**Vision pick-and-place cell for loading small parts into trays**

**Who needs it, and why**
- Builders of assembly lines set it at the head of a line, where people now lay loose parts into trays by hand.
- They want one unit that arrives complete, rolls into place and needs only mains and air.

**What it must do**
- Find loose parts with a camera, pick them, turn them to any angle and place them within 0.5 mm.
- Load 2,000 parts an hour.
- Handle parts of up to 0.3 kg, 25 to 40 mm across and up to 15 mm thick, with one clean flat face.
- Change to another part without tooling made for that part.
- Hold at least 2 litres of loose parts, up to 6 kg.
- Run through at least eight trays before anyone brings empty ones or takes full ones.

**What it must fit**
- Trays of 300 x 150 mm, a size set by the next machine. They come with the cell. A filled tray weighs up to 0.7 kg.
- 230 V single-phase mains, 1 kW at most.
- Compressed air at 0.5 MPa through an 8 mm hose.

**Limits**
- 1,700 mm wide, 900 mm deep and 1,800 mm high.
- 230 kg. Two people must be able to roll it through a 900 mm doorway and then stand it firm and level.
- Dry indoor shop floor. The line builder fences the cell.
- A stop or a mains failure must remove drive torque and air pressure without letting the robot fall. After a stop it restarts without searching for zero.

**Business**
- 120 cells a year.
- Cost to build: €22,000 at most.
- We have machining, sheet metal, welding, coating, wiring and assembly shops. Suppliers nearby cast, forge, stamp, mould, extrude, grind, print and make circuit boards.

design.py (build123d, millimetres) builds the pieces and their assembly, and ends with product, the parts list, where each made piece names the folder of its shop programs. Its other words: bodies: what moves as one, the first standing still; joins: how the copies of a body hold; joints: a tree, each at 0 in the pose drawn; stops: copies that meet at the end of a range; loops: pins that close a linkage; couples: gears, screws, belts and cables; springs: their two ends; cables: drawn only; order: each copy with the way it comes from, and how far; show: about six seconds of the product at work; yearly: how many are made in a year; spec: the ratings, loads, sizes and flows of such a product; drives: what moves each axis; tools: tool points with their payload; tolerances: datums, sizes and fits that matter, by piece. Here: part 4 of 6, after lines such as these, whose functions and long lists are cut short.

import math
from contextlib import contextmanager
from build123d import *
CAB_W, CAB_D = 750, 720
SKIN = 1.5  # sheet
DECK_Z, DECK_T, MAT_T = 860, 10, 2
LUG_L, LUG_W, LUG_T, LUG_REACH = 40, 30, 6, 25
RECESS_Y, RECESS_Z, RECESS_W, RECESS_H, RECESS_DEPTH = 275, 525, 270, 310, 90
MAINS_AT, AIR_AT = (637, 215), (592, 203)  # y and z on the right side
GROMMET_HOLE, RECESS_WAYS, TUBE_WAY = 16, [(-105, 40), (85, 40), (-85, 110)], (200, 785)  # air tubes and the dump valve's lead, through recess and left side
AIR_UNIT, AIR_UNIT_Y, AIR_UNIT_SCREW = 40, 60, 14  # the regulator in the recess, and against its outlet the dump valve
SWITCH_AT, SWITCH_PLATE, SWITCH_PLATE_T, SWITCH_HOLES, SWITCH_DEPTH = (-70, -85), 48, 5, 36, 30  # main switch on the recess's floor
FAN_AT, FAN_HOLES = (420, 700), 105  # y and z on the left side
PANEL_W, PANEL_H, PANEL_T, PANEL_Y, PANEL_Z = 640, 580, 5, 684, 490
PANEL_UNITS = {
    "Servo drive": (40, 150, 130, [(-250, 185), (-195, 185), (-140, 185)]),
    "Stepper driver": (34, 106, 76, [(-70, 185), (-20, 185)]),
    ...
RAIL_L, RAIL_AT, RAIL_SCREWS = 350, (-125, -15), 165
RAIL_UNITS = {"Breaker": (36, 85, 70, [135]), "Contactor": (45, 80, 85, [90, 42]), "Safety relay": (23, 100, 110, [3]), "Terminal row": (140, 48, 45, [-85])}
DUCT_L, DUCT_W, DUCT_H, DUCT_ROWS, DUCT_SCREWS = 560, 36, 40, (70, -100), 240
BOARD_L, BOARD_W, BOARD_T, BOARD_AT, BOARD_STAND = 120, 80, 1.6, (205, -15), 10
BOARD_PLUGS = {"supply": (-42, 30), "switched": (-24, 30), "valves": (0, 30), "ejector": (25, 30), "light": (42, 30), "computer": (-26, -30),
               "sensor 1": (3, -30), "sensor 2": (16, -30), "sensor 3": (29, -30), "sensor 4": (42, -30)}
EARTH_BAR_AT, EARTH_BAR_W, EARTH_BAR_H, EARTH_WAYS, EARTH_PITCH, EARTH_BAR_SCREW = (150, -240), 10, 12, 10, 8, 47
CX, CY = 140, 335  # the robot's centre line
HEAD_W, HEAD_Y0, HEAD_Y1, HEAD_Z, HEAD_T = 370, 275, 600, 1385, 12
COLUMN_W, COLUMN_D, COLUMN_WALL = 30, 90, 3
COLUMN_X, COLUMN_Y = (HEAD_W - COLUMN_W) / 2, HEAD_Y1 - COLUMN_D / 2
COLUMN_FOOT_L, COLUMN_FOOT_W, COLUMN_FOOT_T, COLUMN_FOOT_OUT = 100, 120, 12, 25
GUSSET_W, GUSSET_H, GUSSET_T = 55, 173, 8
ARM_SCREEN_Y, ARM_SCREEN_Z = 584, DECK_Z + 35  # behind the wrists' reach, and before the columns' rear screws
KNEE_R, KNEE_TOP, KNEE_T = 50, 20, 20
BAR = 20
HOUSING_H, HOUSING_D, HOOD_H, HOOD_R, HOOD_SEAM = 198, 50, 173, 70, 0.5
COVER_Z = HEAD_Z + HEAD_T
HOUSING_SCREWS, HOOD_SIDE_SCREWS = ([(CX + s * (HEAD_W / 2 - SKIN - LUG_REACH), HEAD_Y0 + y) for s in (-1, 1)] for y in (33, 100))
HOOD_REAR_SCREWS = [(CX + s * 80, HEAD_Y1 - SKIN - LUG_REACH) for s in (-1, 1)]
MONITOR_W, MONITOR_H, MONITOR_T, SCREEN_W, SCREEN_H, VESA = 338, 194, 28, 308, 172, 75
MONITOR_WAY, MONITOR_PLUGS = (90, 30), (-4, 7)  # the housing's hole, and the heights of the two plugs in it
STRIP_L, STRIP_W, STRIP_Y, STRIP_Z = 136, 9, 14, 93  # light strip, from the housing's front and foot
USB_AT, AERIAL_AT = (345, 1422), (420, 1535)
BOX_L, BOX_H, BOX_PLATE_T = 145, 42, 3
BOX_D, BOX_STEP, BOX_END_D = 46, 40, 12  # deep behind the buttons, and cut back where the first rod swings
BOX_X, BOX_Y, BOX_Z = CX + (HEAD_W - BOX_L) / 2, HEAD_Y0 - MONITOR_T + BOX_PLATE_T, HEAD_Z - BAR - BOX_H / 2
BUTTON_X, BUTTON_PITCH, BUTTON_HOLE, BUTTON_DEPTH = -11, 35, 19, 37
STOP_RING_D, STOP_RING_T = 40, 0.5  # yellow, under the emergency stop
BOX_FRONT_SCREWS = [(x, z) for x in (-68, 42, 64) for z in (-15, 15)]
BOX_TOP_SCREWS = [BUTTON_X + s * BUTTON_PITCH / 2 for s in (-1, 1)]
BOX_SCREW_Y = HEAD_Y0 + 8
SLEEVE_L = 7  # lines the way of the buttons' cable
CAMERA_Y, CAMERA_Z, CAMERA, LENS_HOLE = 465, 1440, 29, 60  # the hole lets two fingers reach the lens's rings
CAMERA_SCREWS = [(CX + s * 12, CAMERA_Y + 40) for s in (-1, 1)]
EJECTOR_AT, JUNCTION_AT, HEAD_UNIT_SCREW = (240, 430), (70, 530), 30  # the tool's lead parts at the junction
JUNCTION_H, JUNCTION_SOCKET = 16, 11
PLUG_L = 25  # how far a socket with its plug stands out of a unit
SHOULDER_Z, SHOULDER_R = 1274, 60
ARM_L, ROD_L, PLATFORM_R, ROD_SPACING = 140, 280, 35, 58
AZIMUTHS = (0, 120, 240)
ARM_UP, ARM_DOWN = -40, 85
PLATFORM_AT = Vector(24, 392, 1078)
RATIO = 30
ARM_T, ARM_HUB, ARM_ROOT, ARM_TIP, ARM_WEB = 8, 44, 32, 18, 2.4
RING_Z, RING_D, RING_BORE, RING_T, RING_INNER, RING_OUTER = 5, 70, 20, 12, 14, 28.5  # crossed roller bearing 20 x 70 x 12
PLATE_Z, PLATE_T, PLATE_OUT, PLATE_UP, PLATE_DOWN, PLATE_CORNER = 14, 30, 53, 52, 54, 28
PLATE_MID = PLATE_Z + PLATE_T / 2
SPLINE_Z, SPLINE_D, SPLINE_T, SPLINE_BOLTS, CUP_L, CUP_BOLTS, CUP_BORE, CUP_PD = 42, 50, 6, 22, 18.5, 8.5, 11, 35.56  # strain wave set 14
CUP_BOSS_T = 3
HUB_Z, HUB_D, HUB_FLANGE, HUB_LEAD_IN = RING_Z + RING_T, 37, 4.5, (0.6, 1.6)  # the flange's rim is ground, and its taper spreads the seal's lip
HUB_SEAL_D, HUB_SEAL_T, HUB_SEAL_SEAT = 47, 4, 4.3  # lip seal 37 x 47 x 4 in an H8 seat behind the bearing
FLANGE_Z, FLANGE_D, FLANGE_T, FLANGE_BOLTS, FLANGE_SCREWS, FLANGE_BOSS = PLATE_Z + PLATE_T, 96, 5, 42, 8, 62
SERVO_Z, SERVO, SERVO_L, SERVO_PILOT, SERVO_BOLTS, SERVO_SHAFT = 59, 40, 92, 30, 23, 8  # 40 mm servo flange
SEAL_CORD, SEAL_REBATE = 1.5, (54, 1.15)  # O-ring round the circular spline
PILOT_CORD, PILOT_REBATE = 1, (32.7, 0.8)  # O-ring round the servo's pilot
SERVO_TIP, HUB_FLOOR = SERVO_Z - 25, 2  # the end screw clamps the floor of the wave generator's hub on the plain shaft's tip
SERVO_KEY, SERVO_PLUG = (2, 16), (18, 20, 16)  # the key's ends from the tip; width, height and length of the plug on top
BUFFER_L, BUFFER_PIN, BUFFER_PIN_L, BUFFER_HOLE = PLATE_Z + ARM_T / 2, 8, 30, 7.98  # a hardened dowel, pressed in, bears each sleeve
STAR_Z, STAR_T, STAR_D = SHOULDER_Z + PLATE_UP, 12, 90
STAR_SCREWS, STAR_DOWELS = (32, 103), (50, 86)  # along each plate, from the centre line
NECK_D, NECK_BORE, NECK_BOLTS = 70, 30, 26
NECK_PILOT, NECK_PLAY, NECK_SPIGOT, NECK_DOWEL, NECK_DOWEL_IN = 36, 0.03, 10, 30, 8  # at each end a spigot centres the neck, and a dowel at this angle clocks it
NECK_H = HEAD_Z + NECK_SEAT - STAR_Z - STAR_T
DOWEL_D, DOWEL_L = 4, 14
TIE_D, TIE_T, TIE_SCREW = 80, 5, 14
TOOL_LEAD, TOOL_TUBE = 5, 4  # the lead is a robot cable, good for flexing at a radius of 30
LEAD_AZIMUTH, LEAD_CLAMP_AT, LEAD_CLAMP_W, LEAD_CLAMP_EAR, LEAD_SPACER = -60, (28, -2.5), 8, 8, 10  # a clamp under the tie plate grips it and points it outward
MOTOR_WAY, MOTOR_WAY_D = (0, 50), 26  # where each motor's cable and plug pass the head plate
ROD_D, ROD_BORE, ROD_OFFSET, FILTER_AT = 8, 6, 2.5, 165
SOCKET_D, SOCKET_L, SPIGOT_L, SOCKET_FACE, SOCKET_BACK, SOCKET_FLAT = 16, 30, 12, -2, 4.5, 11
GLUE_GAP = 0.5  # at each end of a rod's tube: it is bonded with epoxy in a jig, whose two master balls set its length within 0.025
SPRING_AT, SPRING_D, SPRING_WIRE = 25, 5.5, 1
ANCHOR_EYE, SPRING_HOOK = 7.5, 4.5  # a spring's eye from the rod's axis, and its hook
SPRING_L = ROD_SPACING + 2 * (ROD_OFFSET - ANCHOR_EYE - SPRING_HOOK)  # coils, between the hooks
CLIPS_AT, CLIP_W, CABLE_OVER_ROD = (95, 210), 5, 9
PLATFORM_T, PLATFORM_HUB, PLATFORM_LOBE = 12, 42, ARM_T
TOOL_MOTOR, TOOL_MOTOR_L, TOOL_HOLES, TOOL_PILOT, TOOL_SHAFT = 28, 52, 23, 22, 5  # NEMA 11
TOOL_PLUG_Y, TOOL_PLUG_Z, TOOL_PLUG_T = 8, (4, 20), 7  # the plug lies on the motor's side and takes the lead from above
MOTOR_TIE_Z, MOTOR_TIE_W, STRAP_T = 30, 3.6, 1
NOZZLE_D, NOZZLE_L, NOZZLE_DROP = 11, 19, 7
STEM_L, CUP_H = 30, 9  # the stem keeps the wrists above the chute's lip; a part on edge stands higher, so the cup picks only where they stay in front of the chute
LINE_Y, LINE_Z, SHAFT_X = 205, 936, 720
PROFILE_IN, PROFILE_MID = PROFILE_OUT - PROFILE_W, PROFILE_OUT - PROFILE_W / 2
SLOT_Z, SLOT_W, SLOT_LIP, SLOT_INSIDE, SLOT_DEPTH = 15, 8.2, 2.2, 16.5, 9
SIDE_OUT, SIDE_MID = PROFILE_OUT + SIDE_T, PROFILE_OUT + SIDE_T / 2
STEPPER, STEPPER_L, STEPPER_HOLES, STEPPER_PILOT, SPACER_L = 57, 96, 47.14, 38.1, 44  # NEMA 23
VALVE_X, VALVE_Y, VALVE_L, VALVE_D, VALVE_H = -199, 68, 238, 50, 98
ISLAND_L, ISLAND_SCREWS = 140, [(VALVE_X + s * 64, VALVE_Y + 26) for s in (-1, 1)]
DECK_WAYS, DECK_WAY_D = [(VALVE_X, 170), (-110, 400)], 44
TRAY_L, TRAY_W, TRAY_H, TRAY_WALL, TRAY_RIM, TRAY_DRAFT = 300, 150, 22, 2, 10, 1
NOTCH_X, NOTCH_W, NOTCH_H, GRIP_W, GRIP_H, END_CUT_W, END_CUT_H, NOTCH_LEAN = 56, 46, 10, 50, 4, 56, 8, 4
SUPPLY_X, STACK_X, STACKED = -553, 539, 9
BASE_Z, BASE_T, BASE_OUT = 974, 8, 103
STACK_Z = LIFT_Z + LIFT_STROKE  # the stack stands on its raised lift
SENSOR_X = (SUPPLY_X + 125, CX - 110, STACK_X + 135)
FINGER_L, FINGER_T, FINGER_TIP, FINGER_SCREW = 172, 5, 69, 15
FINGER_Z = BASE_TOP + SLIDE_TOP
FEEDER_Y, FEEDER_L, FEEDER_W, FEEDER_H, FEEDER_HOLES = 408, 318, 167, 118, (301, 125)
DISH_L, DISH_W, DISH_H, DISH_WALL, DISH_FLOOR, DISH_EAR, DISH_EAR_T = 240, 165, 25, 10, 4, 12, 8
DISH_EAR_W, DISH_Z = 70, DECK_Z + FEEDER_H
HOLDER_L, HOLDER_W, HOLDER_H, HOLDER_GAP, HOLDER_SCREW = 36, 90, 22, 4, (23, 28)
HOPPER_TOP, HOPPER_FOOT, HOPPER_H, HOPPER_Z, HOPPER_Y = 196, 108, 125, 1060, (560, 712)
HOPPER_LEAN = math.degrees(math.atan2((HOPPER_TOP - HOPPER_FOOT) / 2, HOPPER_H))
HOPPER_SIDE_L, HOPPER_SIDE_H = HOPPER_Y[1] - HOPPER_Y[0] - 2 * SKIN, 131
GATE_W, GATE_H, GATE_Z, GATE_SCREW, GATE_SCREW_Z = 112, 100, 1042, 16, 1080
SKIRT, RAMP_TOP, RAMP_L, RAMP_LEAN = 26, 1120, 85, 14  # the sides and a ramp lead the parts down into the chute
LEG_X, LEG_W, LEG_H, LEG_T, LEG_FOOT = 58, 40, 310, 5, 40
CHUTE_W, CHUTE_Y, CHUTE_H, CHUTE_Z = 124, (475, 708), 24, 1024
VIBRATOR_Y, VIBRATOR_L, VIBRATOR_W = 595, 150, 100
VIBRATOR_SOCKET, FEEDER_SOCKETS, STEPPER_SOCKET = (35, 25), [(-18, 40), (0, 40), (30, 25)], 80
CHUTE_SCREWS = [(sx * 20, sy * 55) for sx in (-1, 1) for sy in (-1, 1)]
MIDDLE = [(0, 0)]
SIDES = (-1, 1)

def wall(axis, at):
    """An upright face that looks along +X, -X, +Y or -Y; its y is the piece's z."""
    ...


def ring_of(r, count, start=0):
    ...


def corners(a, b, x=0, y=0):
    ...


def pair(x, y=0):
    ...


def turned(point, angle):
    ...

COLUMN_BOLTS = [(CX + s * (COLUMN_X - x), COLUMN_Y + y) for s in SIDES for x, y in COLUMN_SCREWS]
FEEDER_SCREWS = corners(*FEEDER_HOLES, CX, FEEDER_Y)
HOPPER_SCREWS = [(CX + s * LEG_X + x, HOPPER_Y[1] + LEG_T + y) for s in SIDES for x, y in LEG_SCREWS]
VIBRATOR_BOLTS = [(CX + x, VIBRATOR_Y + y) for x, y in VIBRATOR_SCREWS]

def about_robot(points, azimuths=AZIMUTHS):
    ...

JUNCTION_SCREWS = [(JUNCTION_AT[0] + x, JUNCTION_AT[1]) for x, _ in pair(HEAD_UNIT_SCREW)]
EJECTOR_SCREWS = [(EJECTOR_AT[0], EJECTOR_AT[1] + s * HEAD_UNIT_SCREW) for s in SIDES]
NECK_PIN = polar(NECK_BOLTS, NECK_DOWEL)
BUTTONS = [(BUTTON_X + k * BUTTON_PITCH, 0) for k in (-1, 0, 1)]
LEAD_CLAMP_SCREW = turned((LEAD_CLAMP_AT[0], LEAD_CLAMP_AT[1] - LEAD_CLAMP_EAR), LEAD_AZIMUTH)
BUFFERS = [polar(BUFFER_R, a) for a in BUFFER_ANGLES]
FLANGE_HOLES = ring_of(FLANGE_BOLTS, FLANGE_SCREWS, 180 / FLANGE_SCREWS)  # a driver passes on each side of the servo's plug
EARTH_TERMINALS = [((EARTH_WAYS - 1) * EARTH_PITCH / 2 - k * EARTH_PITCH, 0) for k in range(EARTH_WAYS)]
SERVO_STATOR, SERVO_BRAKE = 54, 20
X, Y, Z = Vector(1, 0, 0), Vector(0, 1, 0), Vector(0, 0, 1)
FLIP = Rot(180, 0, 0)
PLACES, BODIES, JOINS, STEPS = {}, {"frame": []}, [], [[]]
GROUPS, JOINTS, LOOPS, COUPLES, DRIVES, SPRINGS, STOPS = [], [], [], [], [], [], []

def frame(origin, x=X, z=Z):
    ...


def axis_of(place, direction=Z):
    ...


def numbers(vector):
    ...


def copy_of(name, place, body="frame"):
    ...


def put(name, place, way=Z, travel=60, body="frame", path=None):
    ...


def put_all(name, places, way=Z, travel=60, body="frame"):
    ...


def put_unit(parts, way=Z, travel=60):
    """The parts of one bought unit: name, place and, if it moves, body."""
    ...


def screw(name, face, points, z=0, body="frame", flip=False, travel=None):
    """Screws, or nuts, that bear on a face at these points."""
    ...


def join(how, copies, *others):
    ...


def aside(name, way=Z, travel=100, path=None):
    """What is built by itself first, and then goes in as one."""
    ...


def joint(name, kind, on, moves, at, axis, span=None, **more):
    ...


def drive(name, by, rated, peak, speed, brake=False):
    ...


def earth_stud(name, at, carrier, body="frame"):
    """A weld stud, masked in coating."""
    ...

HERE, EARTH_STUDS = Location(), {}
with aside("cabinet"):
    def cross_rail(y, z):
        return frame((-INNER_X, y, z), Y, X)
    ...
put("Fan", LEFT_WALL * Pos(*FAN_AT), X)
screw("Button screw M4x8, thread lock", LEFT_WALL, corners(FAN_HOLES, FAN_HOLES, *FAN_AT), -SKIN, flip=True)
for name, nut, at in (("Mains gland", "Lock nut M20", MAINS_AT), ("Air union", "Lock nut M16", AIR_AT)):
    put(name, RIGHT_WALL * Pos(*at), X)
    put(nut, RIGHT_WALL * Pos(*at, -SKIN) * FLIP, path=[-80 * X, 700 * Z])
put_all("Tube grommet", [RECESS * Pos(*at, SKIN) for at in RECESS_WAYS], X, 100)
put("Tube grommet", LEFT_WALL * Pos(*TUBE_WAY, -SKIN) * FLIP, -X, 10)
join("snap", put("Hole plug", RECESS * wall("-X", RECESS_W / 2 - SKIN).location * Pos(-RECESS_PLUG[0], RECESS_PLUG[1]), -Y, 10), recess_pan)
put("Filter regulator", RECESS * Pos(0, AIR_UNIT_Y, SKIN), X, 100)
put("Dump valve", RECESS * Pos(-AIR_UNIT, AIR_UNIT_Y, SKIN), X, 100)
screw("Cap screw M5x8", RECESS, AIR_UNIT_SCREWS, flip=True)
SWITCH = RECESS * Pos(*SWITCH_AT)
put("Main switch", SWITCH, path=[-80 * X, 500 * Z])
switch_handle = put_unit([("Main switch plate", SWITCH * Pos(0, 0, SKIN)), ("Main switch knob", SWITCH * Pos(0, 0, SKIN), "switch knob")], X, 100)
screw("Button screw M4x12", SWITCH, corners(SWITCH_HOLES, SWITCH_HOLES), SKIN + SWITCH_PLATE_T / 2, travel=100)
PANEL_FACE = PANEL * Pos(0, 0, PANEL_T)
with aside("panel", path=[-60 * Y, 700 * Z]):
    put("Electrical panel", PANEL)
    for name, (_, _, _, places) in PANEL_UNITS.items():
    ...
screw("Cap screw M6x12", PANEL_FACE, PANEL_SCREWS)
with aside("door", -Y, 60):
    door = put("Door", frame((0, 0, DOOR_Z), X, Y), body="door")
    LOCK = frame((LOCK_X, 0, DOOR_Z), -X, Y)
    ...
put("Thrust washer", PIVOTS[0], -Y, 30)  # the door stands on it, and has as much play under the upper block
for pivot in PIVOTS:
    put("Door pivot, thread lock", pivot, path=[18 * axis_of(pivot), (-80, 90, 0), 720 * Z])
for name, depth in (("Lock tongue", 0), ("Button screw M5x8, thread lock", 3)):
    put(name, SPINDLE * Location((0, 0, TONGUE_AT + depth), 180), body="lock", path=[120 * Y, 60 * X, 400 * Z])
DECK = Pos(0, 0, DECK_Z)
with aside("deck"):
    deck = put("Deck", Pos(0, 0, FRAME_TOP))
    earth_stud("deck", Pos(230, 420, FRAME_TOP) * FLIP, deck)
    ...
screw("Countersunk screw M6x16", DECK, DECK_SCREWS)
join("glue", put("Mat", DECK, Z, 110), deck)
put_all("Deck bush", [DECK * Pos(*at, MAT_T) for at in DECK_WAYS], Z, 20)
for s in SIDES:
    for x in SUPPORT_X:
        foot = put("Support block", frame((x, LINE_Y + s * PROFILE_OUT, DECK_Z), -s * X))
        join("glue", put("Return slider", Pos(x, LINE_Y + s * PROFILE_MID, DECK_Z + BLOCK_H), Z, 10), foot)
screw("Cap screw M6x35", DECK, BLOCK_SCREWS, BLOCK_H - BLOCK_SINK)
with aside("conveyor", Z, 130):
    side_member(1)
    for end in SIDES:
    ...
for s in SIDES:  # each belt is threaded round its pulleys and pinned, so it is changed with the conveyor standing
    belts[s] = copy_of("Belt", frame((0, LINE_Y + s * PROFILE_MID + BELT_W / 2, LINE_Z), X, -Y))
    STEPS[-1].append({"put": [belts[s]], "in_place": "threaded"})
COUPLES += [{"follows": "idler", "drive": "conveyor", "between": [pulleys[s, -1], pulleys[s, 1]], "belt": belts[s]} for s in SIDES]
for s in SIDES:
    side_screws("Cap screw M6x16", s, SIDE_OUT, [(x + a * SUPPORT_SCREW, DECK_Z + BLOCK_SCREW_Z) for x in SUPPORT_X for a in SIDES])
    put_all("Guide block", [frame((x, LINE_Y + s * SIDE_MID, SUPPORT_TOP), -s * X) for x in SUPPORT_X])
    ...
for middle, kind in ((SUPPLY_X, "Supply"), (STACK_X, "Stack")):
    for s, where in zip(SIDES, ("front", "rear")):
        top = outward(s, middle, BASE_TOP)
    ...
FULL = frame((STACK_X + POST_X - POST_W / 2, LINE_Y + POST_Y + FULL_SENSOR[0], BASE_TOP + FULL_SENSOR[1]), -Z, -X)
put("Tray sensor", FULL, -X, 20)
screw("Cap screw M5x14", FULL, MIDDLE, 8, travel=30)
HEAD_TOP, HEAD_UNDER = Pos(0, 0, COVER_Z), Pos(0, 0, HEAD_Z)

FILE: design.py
with aside("columns", Z, 550):
    head_plate = put("Head plate", HEAD_UNDER)
    for s in SIDES:
        x, foot_top = CX + s * COLUMN_X, DECK_Z + COLUMN_FOOT_T
        column = put("Column", Pos(x, COLUMN_Y, foot_top), -Z)
        foot = put("Column foot", frame((x, COLUMN_Y, DECK_Z), -s * X), -Z)
        join("weld", column, head_plate, foot)
        join("weld", put("Gusset", frame((x - s * COLUMN_W / 2, COLUMN_Y - 25 - s * GUSSET_T / 2, foot_top), -s * X, s * Y), -s * X), column, foot)
        join("weld", put("Knee", frame((x - KNEE_T / 2, HEAD_Y1 - COLUMN_D, HEAD_Z), -Y, X), -Y), column, head_plate)
    join("weld", put("Front bar", Pos(CX, HEAD_Y0 + BAR / 2, HEAD_Z - BAR), -Z), head_plate)
    join("weld", put("Arm screen", frame((CX, ARM_SCREEN_Y + SKIN, 0), X, -Y), Y), head_plate, "Column-1", "Column-2")
    earth_stud("head plate", HEAD_TOP * Pos(40, 470), head_plate)
join("glue", put_all("Column bush", [HEAD_TOP * Pos(CX + s * COLUMN_X, COLUMN_Y) for s in SIDES], Z, 20), head_plate)
put_all("Head plate bush", [HEAD_TOP * Pos(CX + x, CY + y) for x, y in about_robot([MOTOR_WAY])], Z, 20)
for row in (COLUMN_BOLTS[::2], COLUMN_BOLTS[1::2]):  # before the arm screen, and behind it
    screw("Cap screw M8x20", DECK, row, COLUMN_FOOT_T, travel=GUSSET_H + 30)

# ---- Feeder and hopper. Parts drop on the rear of the plate, under the chute's lip; the feeder shakes them forward to where the cup picks.
put("Feeder", DECK * Pos(CX, FEEDER_Y), path=[160 * Z, -500 * Y])
for end in (FEEDER_SCREWS[:2], FEEDER_SCREWS[2:]):
    screw("Cap screw M6x16, thread lock", DECK, end, 8)
put("Feeder plate", Pos(CX, FEEDER_Y, DISH_Z))
for s in SIDES:
    holder = frame((CX + s * DISH_L / 2, FEEDER_Y, DISH_Z), s * X)
    put("Plate holder", holder)
    screw("Cap screw M5x20", holder, [(HOLDER_SCREW[0], a * HOLDER_SCREW[1]) for a in SIDES], HOLDER_H - 8, travel=40)
put("Hopper vibrator", DECK * Location((CX, VIBRATOR_Y, 0), 180), path=[10 * Z, 250 * Y])
screw("Cap screw M6x16, thread lock", DECK, VIBRATOR_BOLTS, 8, travel=45)
put("Chute", Pos(CX, sum(CHUTE_Y) / 2, CHUTE_Z))
screw("Button screw M4x8, thread lock", Pos(CX, VIBRATOR_Y, CHUTE_Z), CHUTE_SCREWS, SKIN)
with aside("hopper", path=[20 * Z, 250 * Y]):  # TIG welded
    HOPPER_FRONT = frame((CX, HOPPER_Y[0] + SKIN, HOPPER_Z), X, -Y)
    hopper_front = put("Hopper front", HOPPER_FRONT)
    HOPPER_SIDES = [frame((CX + s * HOPPER_FOOT / 2, sum(HOPPER_Y) / 2, HOPPER_Z), Y, X) * Rot(s * HOPPER_LEAN, 0, 0) * Pos(0, 1, -SKIN / 2 - 1.5 * s * SKIN) for s in SIDES]
    hopper_sides = put_all("Hopper side", HOPPER_SIDES, Y)
    hopper_back = put("Hopper back", frame((CX, HOPPER_Y[1], HOPPER_Z), X, -Y), Y)
    join("weld", hopper_sides, hopper_front, hopper_back)
    join("weld", put("Hopper ramp", frame((CX, HOPPER_Y[1] - SKIN, RAMP_TOP), X, -Y) * Rot(-RAMP_LEAN, 0, 0), Z, 160), *hopper_sides)
    join("weld", put_all("Hopper leg", [Pos(CX + s * LEG_X, HOPPER_Y[1] + LEG_T, DECK_Z) for s in SIDES], Y), hopper_back)
    put("Hopper gate", HOPPER_FRONT * Pos(0, GATE_Z - HOPPER_Z, SKIN), -Y)
    screw("Button screw M4x10", HOPPER_FRONT, pair(GATE_SCREW, GATE_SCREW_Z - HOPPER_Z), 2 * SKIN)
    screw("Nyloc nut M4", HOPPER_FRONT, pair(GATE_SCREW, GATE_SCREW_Z - HOPPER_Z), flip=True)
screw("Cap screw M6x14, thread lock", DECK, HOPPER_SCREWS, LEG_T)
for end, y in ((hopper_front, HOPPER_Y[0] + SKIN / 2), (hopper_back, HOPPER_Y[1] - SKIN / 2)):
    join("clamp", put("End trim", Pos(CX, y, HOPPER_Z + HOPPER_H), Z, 15), end)
for side, at in zip(hopper_sides, HOPPER_SIDES):
    join("clamp", put("Side trim", at * frame((0, HOPPER_SIDE_H, SKIN / 2), X, Y), axis_of(at, Y), 15), side)


# ---- Delta robot
def arm_angle(azimuth, platform_at=PLATFORM_AT):
    """Degrees below level at which the rods reach the platform."""
    u, v = turned((platform_at.X - CX, platform_at.Y - CY), -azimuth)
    u, down = u + PLATFORM_R - SHOULDER_R, SHOULDER_Z - platform_at.Z
    span = math.hypot(u, down)
    return math.degrees(math.atan2(down, u) - math.acos((ARM_L ** 2 + span ** 2 + v ** 2 - ROD_L ** 2) / (2 * ARM_L * span)))


def ball_bar(at, carrier, body):
    """A crossbar with its two ball studs, set with thread lock; gives the balls' centres."""
    join("press", put("Crossbar", at, -axis_of(at), 30, body), carrier)
    balls = [at * Pos(0, 0, s * ROD_SPACING / 2) * (FLIP if s < 0 else HERE) for s in SIDES]
    for ball in balls:
        put("Ball stud", ball, axis_of(ball), 10, body)
    return [ball.position for ball in balls]


def shoulder(n, azimuth):
    at, arm, rotor = Pos(CX, CY, SHOULDER_Z) * Rot(0, 0, azimuth) * frame((SHOULDER_R, 0, 0), X, Y), f"arm {n}", f"rotor {n}"
    angle, v = arm_angle(azimuth), axis_of(at)
    swung, servo_seat = at * Rot(0, 0, angle), at * Pos(0, 0, SERVO_Z)
    plate = put("Drive plate", at)
    for spot in BUFFERS:
        pin = put("Buffer pin", at * Pos(*spot, PLATE_Z - BUFFER_L), -v, 15)
        join("press", pin, plate)
        join("press", put("Arm buffer", at * Pos(*spot, PLATE_Z - BUFFER_L), -v, 20), pin)
    join("press", put("Hub seal", at * Pos(0, 0, HUB_Z + HUB_SEAL_SEAT - HUB_SEAL_T), -v, 15), plate)
    put_unit([("Shoulder bearing outer ring", at * Pos(0, 0, RING_Z)), ("Shoulder bearing inner ring", swung * Pos(0, 0, RING_Z), arm)], -v, 20)
    screw("Cap screw M3x14, thread lock", at, ring_of(RING_OUTER, 6), RING_Z + 3.3, flip=True)
    put("Output hub", swung * Pos(0, 0, HUB_Z), v, 40, arm)
    screw("Button screw M3x10, thread lock", swung, ring_of(RING_INNER, 6), HUB_Z + HUB_FLANGE, arm)  # the thread lock seals their holes
    flexspline = put("Flexspline", swung * Pos(0, 0, SPLINE_Z), v, 30, arm)
    screw("Cap screw M3x8, thread lock", swung, ring_of(CUP_BOLTS, 6, 30), SPLINE_Z - CUP_L + CUP_BOSS_T, arm)
    put("Circular spline", at * Pos(0, 0, SPLINE_Z), v, 12)
    screw("Cap screw M3x12, thread lock", at, ring_of(SPLINE_BOLTS, 6), SPLINE_Z + SPLINE_T)
    put("Flange seal", at * Pos(0, 0, FLANGE_Z + SEAL_REBATE[1] / 2), v, 15)
    with aside(f"servo {n}", v, 30):
        stator, _, _, shaft = put_unit([("Servo stator", servo_seat), ("Servo brake", servo_seat), ("Servo encoder", servo_seat), ("Servo rotor", servo_seat, rotor)])
        put("Pilot seal", servo_seat * Pos(0, 0, -PILOT_REBATE[1] / 2), -v, 30)
        put("Motor flange", at * Pos(0, 0, FLANGE_Z), -v, 30)
        screw("Cap screw M4x12, thread lock", servo_seat, ring_of(SERVO_BOLTS, 2, 45), 5, travel=SERVO_L + 10)  # the thread lock seals their holes
        generator = put("Wave generator", at * Pos(0, 0, SPLINE_Z), -v, 25, rotor)
        screw("Cap screw M3x8, thread lock", at, MIDDLE, SERVO_TIP - HUB_FLOOR, rotor, flip=True)
    screw("Cap screw M4x12, thread lock", at, FLANGE_HOLES, FLANGE_Z + FLANGE_T)
    with aside(f"upper arm {n}", -v, 20):
        balls = ball_bar(swung * Pos(ARM_L, 0, 0), put("Upper arm", swung, body=arm), arm)
    screw("Cap screw M3x14, thread lock", swung, ring_of(RING_INNER, 6), -ARM_T / 2, arm, flip=True)
    top = Pos(CX, CY, STAR_Z) * Rot(0, 0, azimuth)
    join("press", put_all("Dowel", [top * Pos(u, PLATE_MID, -6) for u in STAR_DOWELS], Z, 10), plate)
    joint(f"shoulder {n}", "hinge", "frame", arm, at.position, v, [round(ARM_UP - angle, 1), round(ARM_DOWN - angle, 1)])
    joint(rotor, "hinge", "frame", rotor, servo_seat.position, v)
    COUPLES.append({"follows": rotor, "drive": f"shoulder {n}", "ratio": -RATIO, "between": [generator, flexspline], "unit": True})
    drive(f"shoulder {n}", [stator, shaft], 4, 9, 900, True)  # the reducer's ratings; the servo drive limits its current to them
    return balls


STAR, PLATFORM = Pos(CX, CY, STAR_Z), Pos(PLATFORM_AT)
TOOL_SEAT = PLATFORM * Pos(0, 0, PLATFORM_T / 2)
TOOL_LENGTH = NOZZLE_DROP + NOZZLE_L + STEM_L + CUP_H
elbows, RODS = {}, {}
with aside("robot", path=[-(NECK_SPIGOT + BAR + 2) * Z, -500 * Y]):
    put("Star plate", STAR)
    for n, azimuth in enumerate(AZIMUTHS, 1):
        with aside(f"shoulder {n}", -Z, 20):
            elbows[n] = shoulder(n, azimuth)
        screw("Cap screw M6x20, thread lock", STAR, about_robot([(u, PLATE_MID) for u in STAR_SCREWS], [azimuth]), STAR_T)
    TIE = Pos(CX, CY, SHOULDER_Z - PLATE_DOWN)
    put("Tie plate", TIE, -Z)
    put("Tie plate bush", TIE * Pos(0, 0, -TIE_T) * FLIP, -Z, 20)
    screw("Cap screw M5x14, thread lock", TIE, about_robot([(TIE_SCREW, PLATE_MID)]), -TIE_T, flip=True)
    LEAD_WAY = TIE * Location((0, 0, -TIE_T - LEAD_SPACER - STRAP_T - TOOL_LEAD / 2), LEAD_AZIMUTH)
    put("Lead clamp spacer", TIE * Pos(*LEAD_CLAMP_SCREW, -TIE_T - LEAD_SPACER), -Z, 15)
    put("Lead clamp", LEAD_WAY * Pos(*LEAD_CLAMP_AT), -Z, 15)
    screw("Button screw M3x16, thread lock", TIE, [LEAD_CLAMP_SCREW], -TIE_T - LEAD_SPACER - 2 * STRAP_T, flip=True)
    with aside("neck", Z, 20):
        neck = put("Neck", STAR * Pos(0, 0, STAR_T))
        for z, way in ((NECK_DOWEL_IN - DOWEL_L, -Z), (NECK_H - NECK_DOWEL_IN, Z)):
            join("press", put("Dowel", STAR * Pos(*NECK_PIN, STAR_T + z), way, 12), neck)

    with aside("platform", -Z, 30):
        platform = put("Platform", PLATFORM, body="platform")
        wrists = {n: ball_bar(PLATFORM * Rot(0, 0, a) * frame((PLATFORM_R, 0, 0), X, Y), platform, "platform") for n, a in enumerate(AZIMUTHS, 1)}
        tool_motor = put_unit([("Tool motor", TOOL_SEAT, "platform"), ("Tool motor rotor", TOOL_SEAT, "tool")], Z, 30)
        screw("Cap screw M2.5x16, thread lock", PLATFORM, corners(TOOL_HOLES, TOOL_HOLES), -PLATFORM_T / 2, "platform", flip=True)
        join("tie", put("Motor tie", TOOL_SEAT * Pos(0, 0, MOTOR_TIE_Z), Z, 30, "platform"), tool_motor[0])
        TOOL_TOP = TOOL_SEAT * Location((0, 0, TOOL_MOTOR_L), -50)
        put("Swivel elbow", TOOL_TOP, Z, 10, "platform")
        put("Nozzle", PLATFORM * Pos(0, 0, -NOZZLE_DROP), -Z, 12, "tool")
        put("Set screw M3x3, thread lock", PLATFORM * frame((TOOL_SHAFT / 2 + 3, 0, -NOZZLE_DROP - 4), Y, X), X, 6, "tool")

    for n in elbows:  # a rod swings 45 to each side on its balls; so the cup reaches the whole feeder plate, and the tray at its two stops
        hooks = []
        for k, s in enumerate(SIDES):
            name, elbow, wrist = f"rod {n}{'ab'[k]}", elbows[n][k], wrists[n][k]
            along, across = (wrist - elbow).normalized(), (elbows[n][1] - elbows[n][0]).normalized() * s
            out = (across - along * across.dot(along)).normalized()
            RODS[name] = frame(elbow + out * ROD_OFFSET, out, along)
            ends = [RODS[name], frame(wrist + out * ROD_OFFSET, out, -along)]
            with aside(name, out, 12):
                rod = put("Rod", RODS[name] * Pos(0, 0, SOCKET_L + GLUE_GAP), body=name)
                if name == "rod 1a":
                    FILTER = frame((RODS[name] * Pos(0, 0, FILTER_AT)).position, -Z - along * along.dot(-Z), along)
                    for piece, at in (("Cable clip", CLIPS_AT[0]), ("Vacuum filter", FILTER_AT), ("Cable clip", CLIPS_AT[1])):
                        join("clamp", put(piece, FILTER * Pos(0, 0, at - FILTER_AT), along, ROD_L - at + 15, name), rod)
                for end, ball in zip(ends, (elbow, wrist)):
                    socket = put("Socket", end, -axis_of(end), 15, name)
                    join("glue", socket, rod)
                    join("press", put("Liner", frame(ball, along, out), -out, 8, name), socket)  # the springs hold it on its seat's floor
                    put("Spring anchor, thread lock", end * frame((-ANCHOR_EYE, 0, SPRING_AT), Z, X), -out, 10, name)
            hooks.append([(name, (end * Pos(-ANCHOR_EYE, 0, SPRING_AT)).position) for end in ends])
            joint(f"elbow {n}{'ab'[k]}", "ball", f"arm {n}", name, elbow, across)
            if name == "rod 1a":
                joint("wrist", "ball", name, "platform", wrist, across)
            else:
                LOOPS.append({"between": [name, "platform"], "at": numbers(wrist), "axis": numbers(across), "type": "ball"})
        for (first, a), (second, b) in zip(*hooks):
            way = (b - a).normalized()
            spring = put("Rod spring", Plane((a + b) / 2 - way * SPRING_L / 2, z_dir=way).location, along.cross(way).normalized(), 8, first)
            SPRINGS.append({"copy": spring, "from": [first, numbers(a)], "to": [second, numbers(b)]})
screw("Cap screw M6x70, thread lock", Pos(CX, CY, COVER_Z), ring_of(NECK_BOLTS, 6))
with aside("cup", -Z, 7):
    put("Cup stem", PLATFORM * Pos(0, 0, -NOZZLE_DROP - NOZZLE_L), body="tool")
    cup = put("Suction cup", PLATFORM * Pos(0, 0, CUP_H - TOOL_LENGTH), -Z, 7, "tool")
joint("tool turn", "hinge", "platform", "tool", PLATFORM_AT, Z, [-180, 180])
drive("tool turn", tool_motor, 0.08, 0.12, 1000)

# ---- Head
with aside("camera", Z, 70):
    BRACKET = Pos(CX, CAMERA_Y + CAMERA / 2, COVER_Z)
    put("Camera bracket", BRACKET)
    put("Camera", Pos(CX, CAMERA_Y, CAMERA_Z), -Y)
    screw("Button screw M3x8, thread lock", BRACKET * wall("+Y", 3).location, pair(10, CAMERA_Z - COVER_Z))
screw("Button screw M4x10, thread lock", HEAD_TOP, CAMERA_SCREWS, 3)
put("Vacuum ejector", HEAD_TOP * Pos(*EJECTOR_AT))
put("Tool lead junction", HEAD_TOP * Pos(*JUNCTION_AT))
screw("Button screw M4x10", HEAD_TOP, EJECTOR_SCREWS + JUNCTION_SCREWS, 4)
BOX_FACE = frame((BOX_X, BOX_Y, BOX_Z), X, -Y)
with aside("button box", -Y, 60):
    button_box = put("Button box", BOX_FACE, -Y)
    join("glue", put("Cable sleeve", Pos(BOX_X + BUTTON_X, BOX_SCREW_Y, BOX_Z + BOX_H / 2 - SLEEVE_L), Z, 20), button_box)
screw("Cap screw M4x40", HEAD_TOP, [(BOX_X + x, BOX_SCREW_Y) for x in BOX_TOP_SCREWS])
with aside("buttons", -Y, BOX_D):
    button_plate = put("Button plate", BOX_FACE)
    join("glue", put("Stop ring", BOX_FACE * Pos(*BUTTONS[1], BOX_PLATE_T), -Y, 10), button_plate)
    for name, at in zip(("Start button", "Stop button", "Reset button"), BUTTONS):
        screw(name, BOX_FACE, [at], BOX_PLATE_T + STOP_RING_T * (name == "Stop button"), travel=BOX_D)
    screw("Button nut", BOX_FACE, BUTTONS, flip=True, travel=BOX_D)
screw("Button screw M3x8", BOX_FACE, BOX_FRONT_SCREWS, BOX_PLATE_T)
HEAD_RIGHT = frame((CX + HEAD_W / 2, 0, 0), Y, X)


def cover_lug(at, inward):
    return put("Lug", frame(Vector(*at, COVER_Z) - inward * LUG_REACH, inward), -Z)


with aside("monitor housing", Z, 100):  # TIG welded, ground and coated before its fittings go in
    HOUSING = frame((CX, HEAD_Y0, COVER_Z + HOUSING_H / 2), X, Y)
    housing = put("Monitor housing", HOUSING)
    for s, at in zip(SIDES, HOUSING_SCREWS):
        join("weld", cover_lug(at, -s * X), housing)
    earth_stud("monitor housing", frame((CX - 120, HEAD_Y0 + SKIN, COVER_Z + 60), X, Y), housing)
    join("glue", put("Light strip", HEAD_RIGHT * Pos(HEAD_Y0 + STRIP_Y, COVER_Z + STRIP_Z), X), housing)
    MONITOR = frame(HOUSING.position, X, -Y)
    put_unit([("Monitor", MONITOR), ("Screen surround", MONITOR * Pos(0, 0, MONITOR_T - 3)), ("Screen", MONITOR * Pos(0, 0, MONITOR_T - 2))], -Y)
    screw("Button screw M4x8", HOUSING, corners(VESA, VESA), SKIN)
for at in HOUSING_SCREWS:
    screw("Cap screw M6x20", HEAD_UNDER, [at], flip=True)
with aside("hood", Z, 100):  # made likewise; it lifts off by itself, so that lens and ejector are set while the monitor runs
    hood = put("Hood", frame((CX, HEAD_Y1, COVER_Z + HOOD_H), X, -Z))
    left_side = put("Left head side", frame((CX - HEAD_W / 2, 0, COVER_Z), Y, X), -X)
    right_side = put("Right head side", frame((CX + HEAD_W / 2 - SKIN, 0, COVER_Z), Y, X), X)
    join("weld", [left_side, right_side], hood)
    for s, side, front, rear in zip(SIDES, (left_side, right_side), HOOD_SIDE_SCREWS, HOOD_REAR_SCREWS):
        join("weld", cover_lug(front, -s * X), side)
        join("weld", cover_lug(rear, -Y), hood)
    earth_stud("hood", frame((CX - HEAD_W / 2 + SKIN, 430, COVER_Z + 135), Y, X), left_side)
    join("glue", put("USB socket", HEAD_RIGHT * Pos(*USB_AT), X), right_side)
    put("Grommet", HEAD_RIGHT * Pos(*AERIAL_AT), X, 10)
for at in HOOD_SIDE_SCREWS + HOOD_REAR_SCREWS[:1]:
    screw("Cap screw M6x20", HEAD_UNDER, [at], flip=True)
# The last one comes from the right, under the knee and up before the arm screen
put("Cap screw M6x20", HEAD_UNDER * Pos(*HOOD_REAR_SCREWS[1], 0) * FLIP, path=[-110 * Z, 45 * X, -80 * Y, 300 * X])

SUPPLY_TRAY_Z = FINGER_Z + FINGER_T - NOTCH_H
put("Tray", Pos(SUPPLY_X, LINE_Y, SUPPLY_TRAY_Z), Z, 220, "empty tray")
joint("empty tray", "slide", "frame", "empty tray", (SUPPLY_X, LINE_Y, SUPPLY_TRAY_Z), Z, [0, 220], loose=True)
stack = [put("Tray", Pos(STACK_X, LINE_Y, STACK_Z + k * TRAY_H), Z, 200, "stack") for k in range(STACKED)]
JOINS += [[upper, lower, "rests"] for lower, upper in zip(stack, stack[1:])]
joint("stack", "slide", "stack lift", "stack", (STACK_X, LINE_Y, STACK_Z), Z, [0, 200], loose=True)

# ================================================================ Cables and air tubes
CABLES = []


def bodies_and_spots(points):
    """A point on a moving link is given with its body."""
    return zip(*[(p[0], Vector(p[1])) if isinstance(p, tuple) and len(p) == 2 else ("frame", Vector(p)) for p in points])


def cable(d, finish, *points):
    """A run through these corners, each rounded."""
    bodies, spots = bodies_and_spots(points)
    legs = [b - a for a, b in zip(spots, spots[1:])]
    through = [(bodies[0], spots[0], legs[0])]
    for k, (before, after) in enumerate(zip(legs, legs[1:]), 1):
        reach = min(4 * d * max(math.tan(math.radians(before.get_angle(after)) / 2), 0.5),
                    before.length * (0.95 if k == 1 else 0.49), after.length * (0.95 if k == len(legs) - 1 else 0.49))
        through += [(bodies[k], spots[k] - before.normalized() * reach, before), (bodies[k], spots[k] + after.normalized() * reach, after)]
    through.append((bodies[-1], spots[-1], legs[-1]))
    CABLES.append({"d": d, "finish": finish, "through": [[body, numbers(at), numbers(way.normalized())] for body, at, way in through]})


def loop_on(way, *points):
    """The last cable goes on in a free loop through these points, and arrives along the way; gives each point with its direction."""
    through = CABLES[-1]["through"]
    bodies, spots = bodies_and_spots(points)
    legs = [b - a for a, b in zip((Vector(through[-1][1]), *spots), spots)]
    ways = [(before * after.length / before.length + after * before.length / after.length).normalized() for before, after in zip(legs, legs[1:])] + [way]
    through += [[body, numbers(at), numbers(w)] for body, at, w in zip(bodies, spots, ways)]
    return list(zip(spots, ways))


def lying(way, *points):
    """The part of a lead that hangs and lies on the floor in easy curves, from its far end to the cabinet."""
    spots = [Vector(p) for p in points]
    ways = [spots[1] - spots[0]] + [c - a for a, c in zip(spots, spots[2:])] + [way]
    return [["frame", numbers(at), numbers(w.normalized())] for at, w in zip(spots, ways)]


def plug(name, copy=0, row=0, across=0):
    """A terminal on the front of a unit of the electrical panel, or a socket of the IO board."""
    if name in RAIL_UNITS:
        _, height, depth, places = RAIL_UNITS[name]
        return (PANEL_FACE * Pos(RAIL_AT[0] + places[copy] + across, RAIL_AT[1] + 0.2 * height * row, depth)).position
    if name in BOARD_PLUGS:
        return (PANEL_FACE * Pos(*BOARD_AT, BOARD_STAND + BOARD_T) * Pos(*BOARD_PLUGS[name])).position
    _, height, depth, places = PANEL_UNITS[name]
    return (PANEL_FACE * Pos(places[copy][0] + across, places[copy][1] + 0.3 * height * row, depth)).position


def panel_wire(d, finish, a, b, duct, lane):
    """From terminal to terminal, through one of the two ducts."""
    z, floor = PANEL_Z + DUCT_ROWS[duct] + 6 * (lane % 5 - 2), PANEL_Y - 12 - 7 * (lane // 5)
    ya, yb = (min(p.Y - 4.5 * d, PANEL_Y - 65) for p in (a, b))
    cable(d, finish, a, (a.X, ya, a.Z), (a.X, ya, z), (a.X, floor, z), (b.X, floor, z), (b.X, yb, z), (b.X, yb, b.Z), b)


def to_way(start, y, z, way, top):
    """From a terminal out to y, up to z, across to a way in the deck and up through it."""
    return [start, (start.X, y, start.Z), (start.X, y, z), (*way, z), (*way, top)]


def beside(way, dx, dy):
    return way[0] + dx, way[1] + dy

# Supply rails
#   230 V AC, 10 A, three-core 1.5 mm2: mains lead, lockable main switch, breaker, filter; from there the power supply, and by both contactors in series the three servo drives (3.5 A peak each).
#   24 V DC, 18.8 A, two-core 2.5 mm2 to the terminal row; from there each branch has its fuse: computer and camera 2.1 A (4 A), IO board with sensors and light 0.3 A (2 A),
#     monitor 0.5 A, fan 0.1 A (1 A each), safety relay with the contactors' coils and the dump valve 0.8 A (2 A), control supply of the three servo drives and their encoders 1.5 A (3.15 A).
#   24 V DC switched, by both contactors in series back to the terminal row: stepper drivers 2 x 2.5 A (8 A), feeder and vibrator 5 A (6.3 A),
#     the three brakes through their servo drives 0.9 A (2 A), valve and ejector coils through the IO board 0.35 A (1 A).
#   3.6 V, 0.1 mA: a lithium cell for each shoulder's encoder, which so counts its turns while the mains is off. The drives report a low cell; it is changed with the control supply on.
#   Earth, 2.5 mm2, one conductor to a terminal: the mains lead's core to the first way of the earth bar; from a way each a wire to the terminal row (for filter, supply and drives),
#     and to the studs of panel, cabinet, door, deck, head plate, hood and monitor housing.
#   Air, 0.5 MPa: union, filter regulator, dump valve; from there vacuum ejector, and the valve island's zone for stops and separators.
#   Air, 0.2 MPa: from that zone by the lift regulator, which is locked in the cabinet, to the island's zone for the three lifts.
# Shoulder motors, their brakes and encoders: servo drives 1 to 3 (brake output 24 V, 0.3 A), one hybrid cable each, up the left column.
# Tool motor and encoder: stepper driver 2, up the left column to the junction; from there a flexing lead down the neck and along rod 1a.
# Conveyor motor and encoder: stepper driver 1, low behind the conveyor.
# The computer's inputs and outputs are all 24 V PNP. Valves, ejector and light strip: outputs of the IO board. Four tray sensors and vacuum switch: its inputs.
# Cylinder switches: the island's sensor box, and from there the computer's inputs. Camera, monitor, USB socket and feeder: the computer. Vibrator: the feeder's hopper output. Fan: terminal row.
# Stop button: both channels of the safety relay, whose contacts open both safe torque off inputs of each servo drive, drop both contactors and release the dump valve.
#   So torque is off at once, the brakes close, steppers, feeder and valve coils are dead, and every cylinder is exhausted; losing the mains does the same.
#   The drives' control supply stays on through a stop, so they follow the arms to rest and start again without homing.
# Reset button: the safety relay, in series with the contactors' mirror contacts, so that a welded one prevents a restart; the air then returns by the soft start.
# Start button: through the relay's terminals to the computer.
BLACK_LEAD, GREY_LEAD, EARTH_WIRE, BLUE_TUBE, WHITE_TUBE = "black rubber", "grey plastic", "green-yellow plastic", "#1f5fe0 plastic", "white plastic"
WALL_X = CAB_W / 2

# ---- Mains and panel. Each lead is drawn as one sheath without its cores; a plug is drawn with its socket
breaker = plug("Breaker", row=-1)
switch_in, switch_out = ((SWITCH * Pos(x, 0, -SWITCH_DEPTH)).position for x in (-10, 10))
cable(9, BLACK_LEAD, (WALL_X + 5, *MAINS_AT), (190, *MAINS_AT), (190, switch_in.Y, MAINS_AT[1]), (190, switch_in.Y, switch_in.Z), switch_in)
CABLES[-1]["through"][:0] = lying(-X, (430, 800, 5), (440, 680, 5), (530, 600, 15), (545, 520, 5), (470, 490, 5), (450, 560, 60), (450, 620, 170), (WALL_X + 32, *MAINS_AT))
cable(7, BLACK_LEAD, switch_out, (200, switch_out.Y, switch_out.Z), (breaker.X, 540, breaker.Z), breaker)
mains_way, *earth_ways = ((EARTH_BAR * Pos(*at, EARTH_BAR_H / 2)).position for at in EARTH_TERMINALS)
cable(3, EARTH_WIRE, (260, MAINS_AT[0], MAINS_AT[1] + 4), mains_way - 35 * Z, mains_way)
earth_block, over_way = plug("Terminal row", row=-1, across=60), earth_ways[-2] + 30 * Z
cable(3, EARTH_WIRE, earth_ways[-2], over_way, (over_way.X, 600, over_way.Z), (earth_block.X, 600, 360), (earth_block.X, 600, earth_block.Z), earth_block)
EARTH_RUNS = {  # from the earth bar to each stud
    "panel": [],
    "cabinet": [(180, 600, 280), (180, 580, 190)],
    "door": [(190, 560, 280), (300, 400, 190), (300, 110, 190), (320, 60, 230), (290, 30, 330)],
    "deck": [(155, 590, 290), (170, 470, 600), (170, 420, 820)],
    "head plate": [(146, 590, 290), (146, 590, 790), (CX - COLUMN_X, 556, 790), (CX - COLUMN_X, 556, COVER_Z + 25)],
    "hood": [(138, 590, 290), (138, 590, 800), (CX - COLUMN_X, 561, 800), (CX - COLUMN_X, 561, COVER_Z + 135)],
    "monitor housing": [(130, 590, 290), (130, 590, 810), (CX - COLUMN_X, 579, 810), (CX - COLUMN_X, 579, COVER_Z + 115), (CX - 120, 330, COVER_Z + 115)]}
for start, (name, run) in zip(earth_ways, EARTH_RUNS.items()):
    lug, body, run = EARTH_STUDS[name] * Pos(0, 0, 2), "door" if name == "door" else "frame", [start + 40 * Z, *run]
    side = lug.inverse() * Pos(run[-1])
    toward = Vector(side.position.X, side.position.Y).normalized()
    cable(3, EARTH_WIRE, start, *run, (body, (lug * Pos(25 * toward + 3 * Z)).position), (body, (lug * Pos(4.5 * toward)).position))
for lane, (d, a, b) in enumerate([
    (5.5, plug("Breaker", row=1), plug("Mains filter", row=1, across=-6)),
    (5.5, plug("Mains filter", row=1, across=6), plug("Power supply", row=-1, across=35)),
    (5.5, plug("Mains filter", row=1), plug("Contactor", 0, 1, 15)),
    (5.5, plug("Contactor", 0, 0, 8), plug("Contactor", 1, 0, 19)),
    *[(5.5, plug("Contactor", 1, 1, 12 - 8 * k), plug("Servo drive", k, -1)) for k in range(3)],
    (5, plug("Power supply", row=-1, across=-15), plug("Terminal row", row=1, across=65)),
    (5, plug("Terminal row", row=1, across=55), plug("Contactor", 0, 1, -8)),
    (5, plug("Contactor", 0, 0, -18), plug("Contactor", 1, 0, -11)),
    (5, plug("Contactor", 1, 1, -18), plug("Terminal row", row=1, across=45)),
    (5, plug("Terminal row", row=1, across=35), plug("supply")),
    *[(5, plug("Terminal row", row=1, across=-2 - 6 * k), plug("Stepper driver", k, -1)) for k in range(2)],
    (4, plug("Terminal row", row=1, across=-14), plug("switched")),
    *[(4, plug("Terminal row", row=1, across=-20 - 5 * k), plug("Servo drive", k, -0.75, 6)) for k in range(3)],  # brakes
    *[(4, plug("Safety relay", row=1, across=7 * k - 7), plug("Servo drive", k, -0.3, -6)) for k in range(3)],  # safe torque off
    *[(4, plug("Terminal row", row=1, across=25 - 5 * k), plug("Servo drive", k, 0.3, 6)) for k in range(3)],  # control supply, never switched
]):
    panel_wire(d, BLACK_LEAD if d > 5 else GREY_LEAD, a, b, 0, lane)
for lane, (a, b) in enumerate([
    (plug("Terminal row", row=-1, across=-20), plug("Computer", row=1, across=-40)),
    (plug("Terminal row", row=-1, across=20), plug("Safety relay", row=-1, across=-9)),
    *[(plug("Safety relay", row=-1, across=3 + 6 * k), plug("Contactor", k, -1)) for k in range(2)],  # coils and mirror contacts
    (plug("Computer", row=1, across=20), plug("computer")),
    (plug("Safety relay", row=-1, across=-3), plug("Computer", row=1, across=40)),
]):
    panel_wire(5, GREY_LEAD, a, b, 1, lane)
fieldbus = [plug("Computer", across=-40)] + [plug("Servo drive", k) for k in range(3)] + [plug("Stepper driver", k) for k in range(2)]
for a, b in zip(fieldbus, fieldbus[1:]):
    a, b, y = a + 3 * X, b - 3 * X, min(a.Y, b.Y) - 18
    cable(4, GREY_LEAD, a, (a.X, y, a.Z), (b.X, y, b.Z), b)
for k in range(3):  # each cell feeds one encoder, by the encoder plug of its drive
    cell, encoder_plug = plug("Encoder battery", row=k - 1), plug("Servo drive", k, 0.75 + 0.1 * k, -6)
    y = encoder_plug.Y - 14 - 4 * k
    cable(3, GREY_LEAD, cell, (cell.X, y, cell.Z), (encoder_plug.X, y, encoder_plug.Z), encoder_plug)
relay, (valve_y, valve_z) = plug("Safety relay", across=-7), RECESS_WAYS[2]
cable(4, BLACK_LEAD, relay, (relay.X, 500, relay.Z), *[(RECESS * Pos(y, valve_z, depth)).position for y, depth in ((valve_y, -90), (valve_y, 30), (-AIR_UNIT - 11, 30))])
fan_terminal, fan_y = plug("Terminal row", across=-45), FAN_AT[0] + 40
cable(4, BLACK_LEAD, fan_terminal, (fan_terminal.X, fan_y, fan_terminal.Z), (14 - WALL_X, fan_y, 560), (14 - WALL_X, fan_y, FAN_AT[1] - 60))

# ---- Robot and head
LEFT_WAY, RIGHT_WAY = CX - COLUMN_X, CX + COLUMN_X


def by_shoulder(azimuth, u, v, z):
    return Vector(CX, CY, z) + Vector(*turned((u, v), azimuth))


def on_rod(along, below, aside=0):
    return "rod 1a", (FILTER * Pos(below, aside, along - FILTER_AT)).position


def on_platform(*at):
    return "platform", PLATFORM_AT + at


def down_the_neck(top, y):
    """From this height to the tie plate, and out past the lead's clamp."""
    turn, out = ((LEAD_WAY * Pos(x, y)).position for x in (-2, LEAD_CLAMP_AT[0] + LEAD_CLAMP_W / 2))
    return [(turn.X, turn.Y, top), turn, out]


def upper_loop(below):
    """From the clamp round to the first rod."""
    return [(body, (CX + x, CY + y, z - below)) for body, x, y, z in (
        ("frame", 45, -74, 1203), ("frame", 85, -98, 1204), ("frame", 113, -95, 1202), ("arm 1", 136, -63, 1192), ("rod 1a", 114, -25, 1173))]


for k, azimuth in enumerate(AZIMUTHS):
    plug_v, plug_z, top = SERVO_Z + SERVO_STATOR + 2, SHOULDER_Z + SERVO / 2 + SERVO_PLUG[1] - 6, COVER_Z + 45 + 8 * k  # each lead keeps to its servo, out of the camera's view
    run = [(*MOTOR_WAY, top), (*MOTOR_WAY, STAR_Z + 30), (MOTOR_WAY[0], 60, plug_z), (SHOULDER_R, 78, plug_z), (SHOULDER_R, plug_v, plug_z)]
    cable(6, BLACK_LEAD, *to_way(plug("Servo drive", k, 1), 526, 770 + 8 * k, (LEFT_WAY, 528 + 9 * k), top), *[by_shoulder(azimuth, *p) for p in run])
over_junction, ALONG_ROD = COVER_Z + 85, axis_of(FILTER)
junction_in, junction_out = ([(JUNCTION_AT[0] + s * JUNCTION_SOCKET, JUNCTION_AT[1], z) for z in (COVER_Z + JUNCTION_H + PLUG_L, over_junction)] for s in SIDES)
cable(7, BLACK_LEAD, *to_way(plug("Stepper driver", 1, 1), 500, 800, (LEFT_WAY, 570), over_junction), *junction_in[::-1])
# The flexing lead is held at four places: clamp, two clips and the motor's tie. Between them lie a loop of 260 and, over the motor, one of 270;
# wherever the cup picks or places, these bend no tighter than a radius of 34 and stay off the rods. The slack at the motor is drawn as one even turn
lead_x = (TOOL_MOTOR + TOOL_LEAD) / 2
cable(TOOL_LEAD, BLACK_LEAD, *junction_out, *down_the_neck(over_junction, LEAD_CLAMP_AT[1]))
for at, way in loop_on(ALONG_ROD, *upper_loop(0), on_rod(CLIPS_AT[0] - CLIP_W / 2, -CABLE_OVER_ROD))[:2]:  # two ties hang the tube under it
    STEPS[-1].append({"put": [copy_of("Cable tie", frame(at - TOOL_TUBE / 2 * Z, way.cross(-Z), -Z))], "in_place": "tied"})
loop_on(ALONG_ROD, on_rod(CLIPS_AT[1] + CLIP_W / 2, -CABLE_OVER_ROD))
loop_on(-Z, on_platform(35, -55, 27), on_platform(-2, -69, 49), on_platform(-20, -55, 86), on_platform(-8, -18, 97), on_platform(12, 5, 68),
        on_platform(lead_x, TOOL_PLUG_Y, (PLATFORM_T + MOTOR_TIE_W) / 2 + MOTOR_TIE_Z))
loop_on(-Z, on_platform(lead_x, TOOL_PLUG_Y, PLATFORM_T / 2 + TOOL_PLUG_Z[1]))
cable(TOOL_TUBE, WHITE_TUBE, (EJECTOR_AT[0] - 8, EJECTOR_AT[1], COVER_Z + 30), *down_the_neck(COVER_Z + 30, LEAD_CLAMP_AT[1] + TOOL_LEAD / 2 + STRAP_T + TOOL_TUBE / 2))
loop_on(ALONG_ROD, *upper_loop((TOOL_LEAD + TOOL_TUBE) / 2)[:-1], on_rod(70, 6, 14), on_rod(FILTER_AT - 40, 15))
loop_on(ALONG_ROD, on_rod(FILTER_AT + 35, 15))
loop_on(axis_of(TOOL_TOP, -X), on_rod(236, 6, 10), ("platform", (TOOL_TOP * Pos(22, 0, 13)).position))
loop_on(axis_of(TOOL_TOP, -X), ("platform", (TOOL_TOP * Pos(8, 0, 13)).position))
video_lead, monitor_lead = ([(MONITOR * Pos(MONITOR_WAY[0], z - MONITOR_WAY[1], -depth)).position for depth in (70, PLUG_L)] for z in MONITOR_PLUGS)
HEAD_LEADS = [  # diameter, terminal, and the run under the head cover
    (5, plug("Computer", row=-1, across=40), [(CX, CAMERA_Y, 1512), (CX, CAMERA_Y, CAMERA_Z + 21 + PLUG_L)]),
    (6, plug("Computer", across=40), video_lead),
    (4, plug("Safety relay"), [(BOX_X + BUTTON_X, BOX_SCREW_Y, 1440), (BOX_X + BUTTON_X, BOX_SCREW_Y, BOX_Z + 4)]),
    (4, plug("ejector"), [(*EJECTOR_AT, 1480), (*EJECTOR_AT, COVER_Z + 45)]),
    (4, plug("light"), [(CX + 155, HEAD_Y0 + STRIP_Y, 1490), (CX + HEAD_W / 2 - 5, HEAD_Y0 + STRIP_Y, 1490)]),
    (4, plug("Computer", row=-1, across=20), [(CX + 135, 420, 1455), (CX + 135, *USB_AT), (CX + HEAD_W / 2 - 20, *USB_AT)]),
    (4, plug("Terminal row", across=50), monitor_lead),
]
for k, (d, terminal, run) in enumerate(HEAD_LEADS):
    cable(d, GREY_LEAD, *to_way(terminal, 490 + 7 * k, 780 + 6 * k, (RIGHT_WAY, 536 + 7.5 * k), Vector(run[0]).Z), *run)
for s in SIDES:  # the cores for the start and reset buttons branch off in the box
    stop_x, other_x = BOX_X + BUTTON_X, BOX_X + BUTTON_X + s * BUTTON_PITCH
    cable(1.2, GREY_LEAD, (stop_x, BOX_SCREW_Y, BOX_Z + 12), (stop_x + 10 * s, BOX_SCREW_Y + 6, BOX_Z + 9), (other_x, BOX_SCREW_Y + 8, BOX_Z), (other_x, BOX_Y - BOX_PLATE_T + BUTTON_DEPTH, BOX_Z))

# ---- On the deck
(VALVE_WAY, FEEDER_WAY), LOW_Z, ISLAND_BACK = DECK_WAYS, DECK_Z + 25, ISLAND_SCREWS[0][1] + 17
feeder_supply, feeder_data, hopper_out = (Vector(CX - FEEDER_L / 2 + 17 - PLUG_L, FEEDER_Y + y, DECK_Z + z) for y, z in FEEDER_SOCKETS)
vibrator_plug = Vector(CX - 33 - PLUG_L, VIBRATOR_Y - VIBRATOR_SOCKET[0], DECK_Z + VIBRATOR_SOCKET[1])
conveyor_plug = (-SHAFT_X + STEPPER / 2 + PLUG_L, LINE_Y + SIDE_OUT + SPACER_L + STEPPER_SOCKET, LINE_Z)
cable(7, BLACK_LEAD, *to_way(plug("Terminal row", across=-12), 490, 700, beside(FEEDER_WAY, 0, -8), feeder_supply.Z), feeder_supply)  # from the switched rail
cable(5, GREY_LEAD, *to_way(plug("Computer", row=1), 480, 710, beside(FEEDER_WAY, 0, 8), feeder_data.Z), feeder_data)
cable(5, BLACK_LEAD, hopper_out, (-60, hopper_out.Y, LOW_Z), (-60, 501, LOW_Z), (55, 501, LOW_Z), (55, vibrator_plug.Y, LOW_Z), vibrator_plug)
cable(6, GREY_LEAD, *to_way(plug("Computer", row=1, across=-20), 462, 720, beside(VALVE_WAY, -14, 3), LOW_Z + 7), (VALVE_X - 17, ISLAND_BACK - 2, LOW_Z + 7))
cable(7, BLACK_LEAD, *to_way(plug("Stepper driver", 0, 1), 500, 760, beside(FEEDER_WAY, -9, 0), LOW_Z + 8), (-590, conveyor_plug[1], LOW_Z + 8), (-632, *conveyor_plug[1:]), conveyor_plug)
cable(6, GREY_LEAD, *to_way(plug("valves"), 470, 730, beside(VALVE_WAY, -9, -7), LOW_Z), (VALVE_X - 9, ISLAND_BACK, LOW_Z))
for k, x in enumerate(SENSOR_X):
    z, behind = LINE_Z - 28 + 4 * k, LINE_Y + PROFILE_IN - 7
    cable(3.5, BLACK_LEAD, *to_way(plug(f"sensor {k + 1}"), 450 + 5 * k, 740, beside(VALVE_WAY, 6 * k - 6, 11), z),
          (VALVE_X + math.copysign(60, x - VALVE_X), 172, z), (x, 172, z), (x, behind, z), (x, behind, LINE_Z + SLOT_Z - 8))
full_plug, full_y = (FULL * Pos(0, -8, 7)).position, LINE_Y + BASE_OUT + 10
cable(3.5, BLACK_LEAD, *to_way(plug("sensor 4"), 465, 745, beside(FEEDER_WAY, 10, 0), LOW_Z - 5), (-60, full_y, LOW_Z - 5), (full_plug.X, full_y, LOW_Z - 5), (full_plug.X, full_y, full_plug.Z), full_plug)

# ---- Air
REGULATOR_Z, AIR_HOLE_Z, REGULATOR_X = RECESS_Z + AIR_UNIT_Y, RECESS_Z + RECESS_WAYS[0][1], WALL_X - RECESS_DEPTH + 33
AIR_OUT_Y, AIR_IN_Y = (RECESS_Y + y for y, _ in RECESS_WAYS[:2])
MANIFOLD_Z = DECK_Z + 13  # ports in the valve island's base, well under the belt's return run
cable(8, BLUE_TUBE, (WALL_X, *AIR_AT), (300, *AIR_AT), (240, AIR_IN_Y, 300), (240, AIR_IN_Y, AIR_HOLE_Z), (REGULATOR_X, AIR_IN_Y, AIR_HOLE_Z), (REGULATOR_X, RECESS_Y + AIR_UNIT / 2, REGULATOR_Z))
CABLES[-1]["through"][:0] = lying(-X, (605, 407, 4), (713, 408, 4), (755, 510, 4), (685, 629, 4), (532, 660, 4), (425, 570, 4), (410, 435, 4), (470, 240, 4), (569, 123, 4), (700, 108, 4), (809, 221, 4),
                                  (840, 387, 4), (769, 503, 13), (658, 473, 13), (580, 350, 13), (562, 262, 8), (525, 228, 12), (492, 275, 30), (535, 440, 120), (480, 560, 185), (WALL_X + 20, *AIR_AT))
cable(8, BLUE_TUBE, (REGULATOR_X, RECESS_Y - 1.5 * AIR_UNIT, REGULATOR_Z), (REGULATOR_X, AIR_OUT_Y, AIR_HOLE_Z), (200, AIR_OUT_Y, AIR_HOLE_Z),
      (*beside(VALVE_WAY, 8, -7), 700), (*beside(VALVE_WAY, 8, -7), LOW_Z), (VALVE_X + 8, ISLAND_BACK, LOW_Z))
cable(6, BLUE_TUBE, (VALVE_X, ISLAND_BACK + 2, MANIFOLD_Z), (*beside(VALVE_WAY, 0, -3), MANIFOLD_Z), (*beside(VALVE_WAY, 0, -3), 770), (RIGHT_WAY, 526, 770), (RIGHT_WAY, 526, COVER_Z + 25),
      (EJECTOR_AT[0] + 45, EJECTOR_AT[1], COVER_Z + 25), (EJECTOR_AT[0] + 8, EJECTOR_AT[1], COVER_Z + 25))
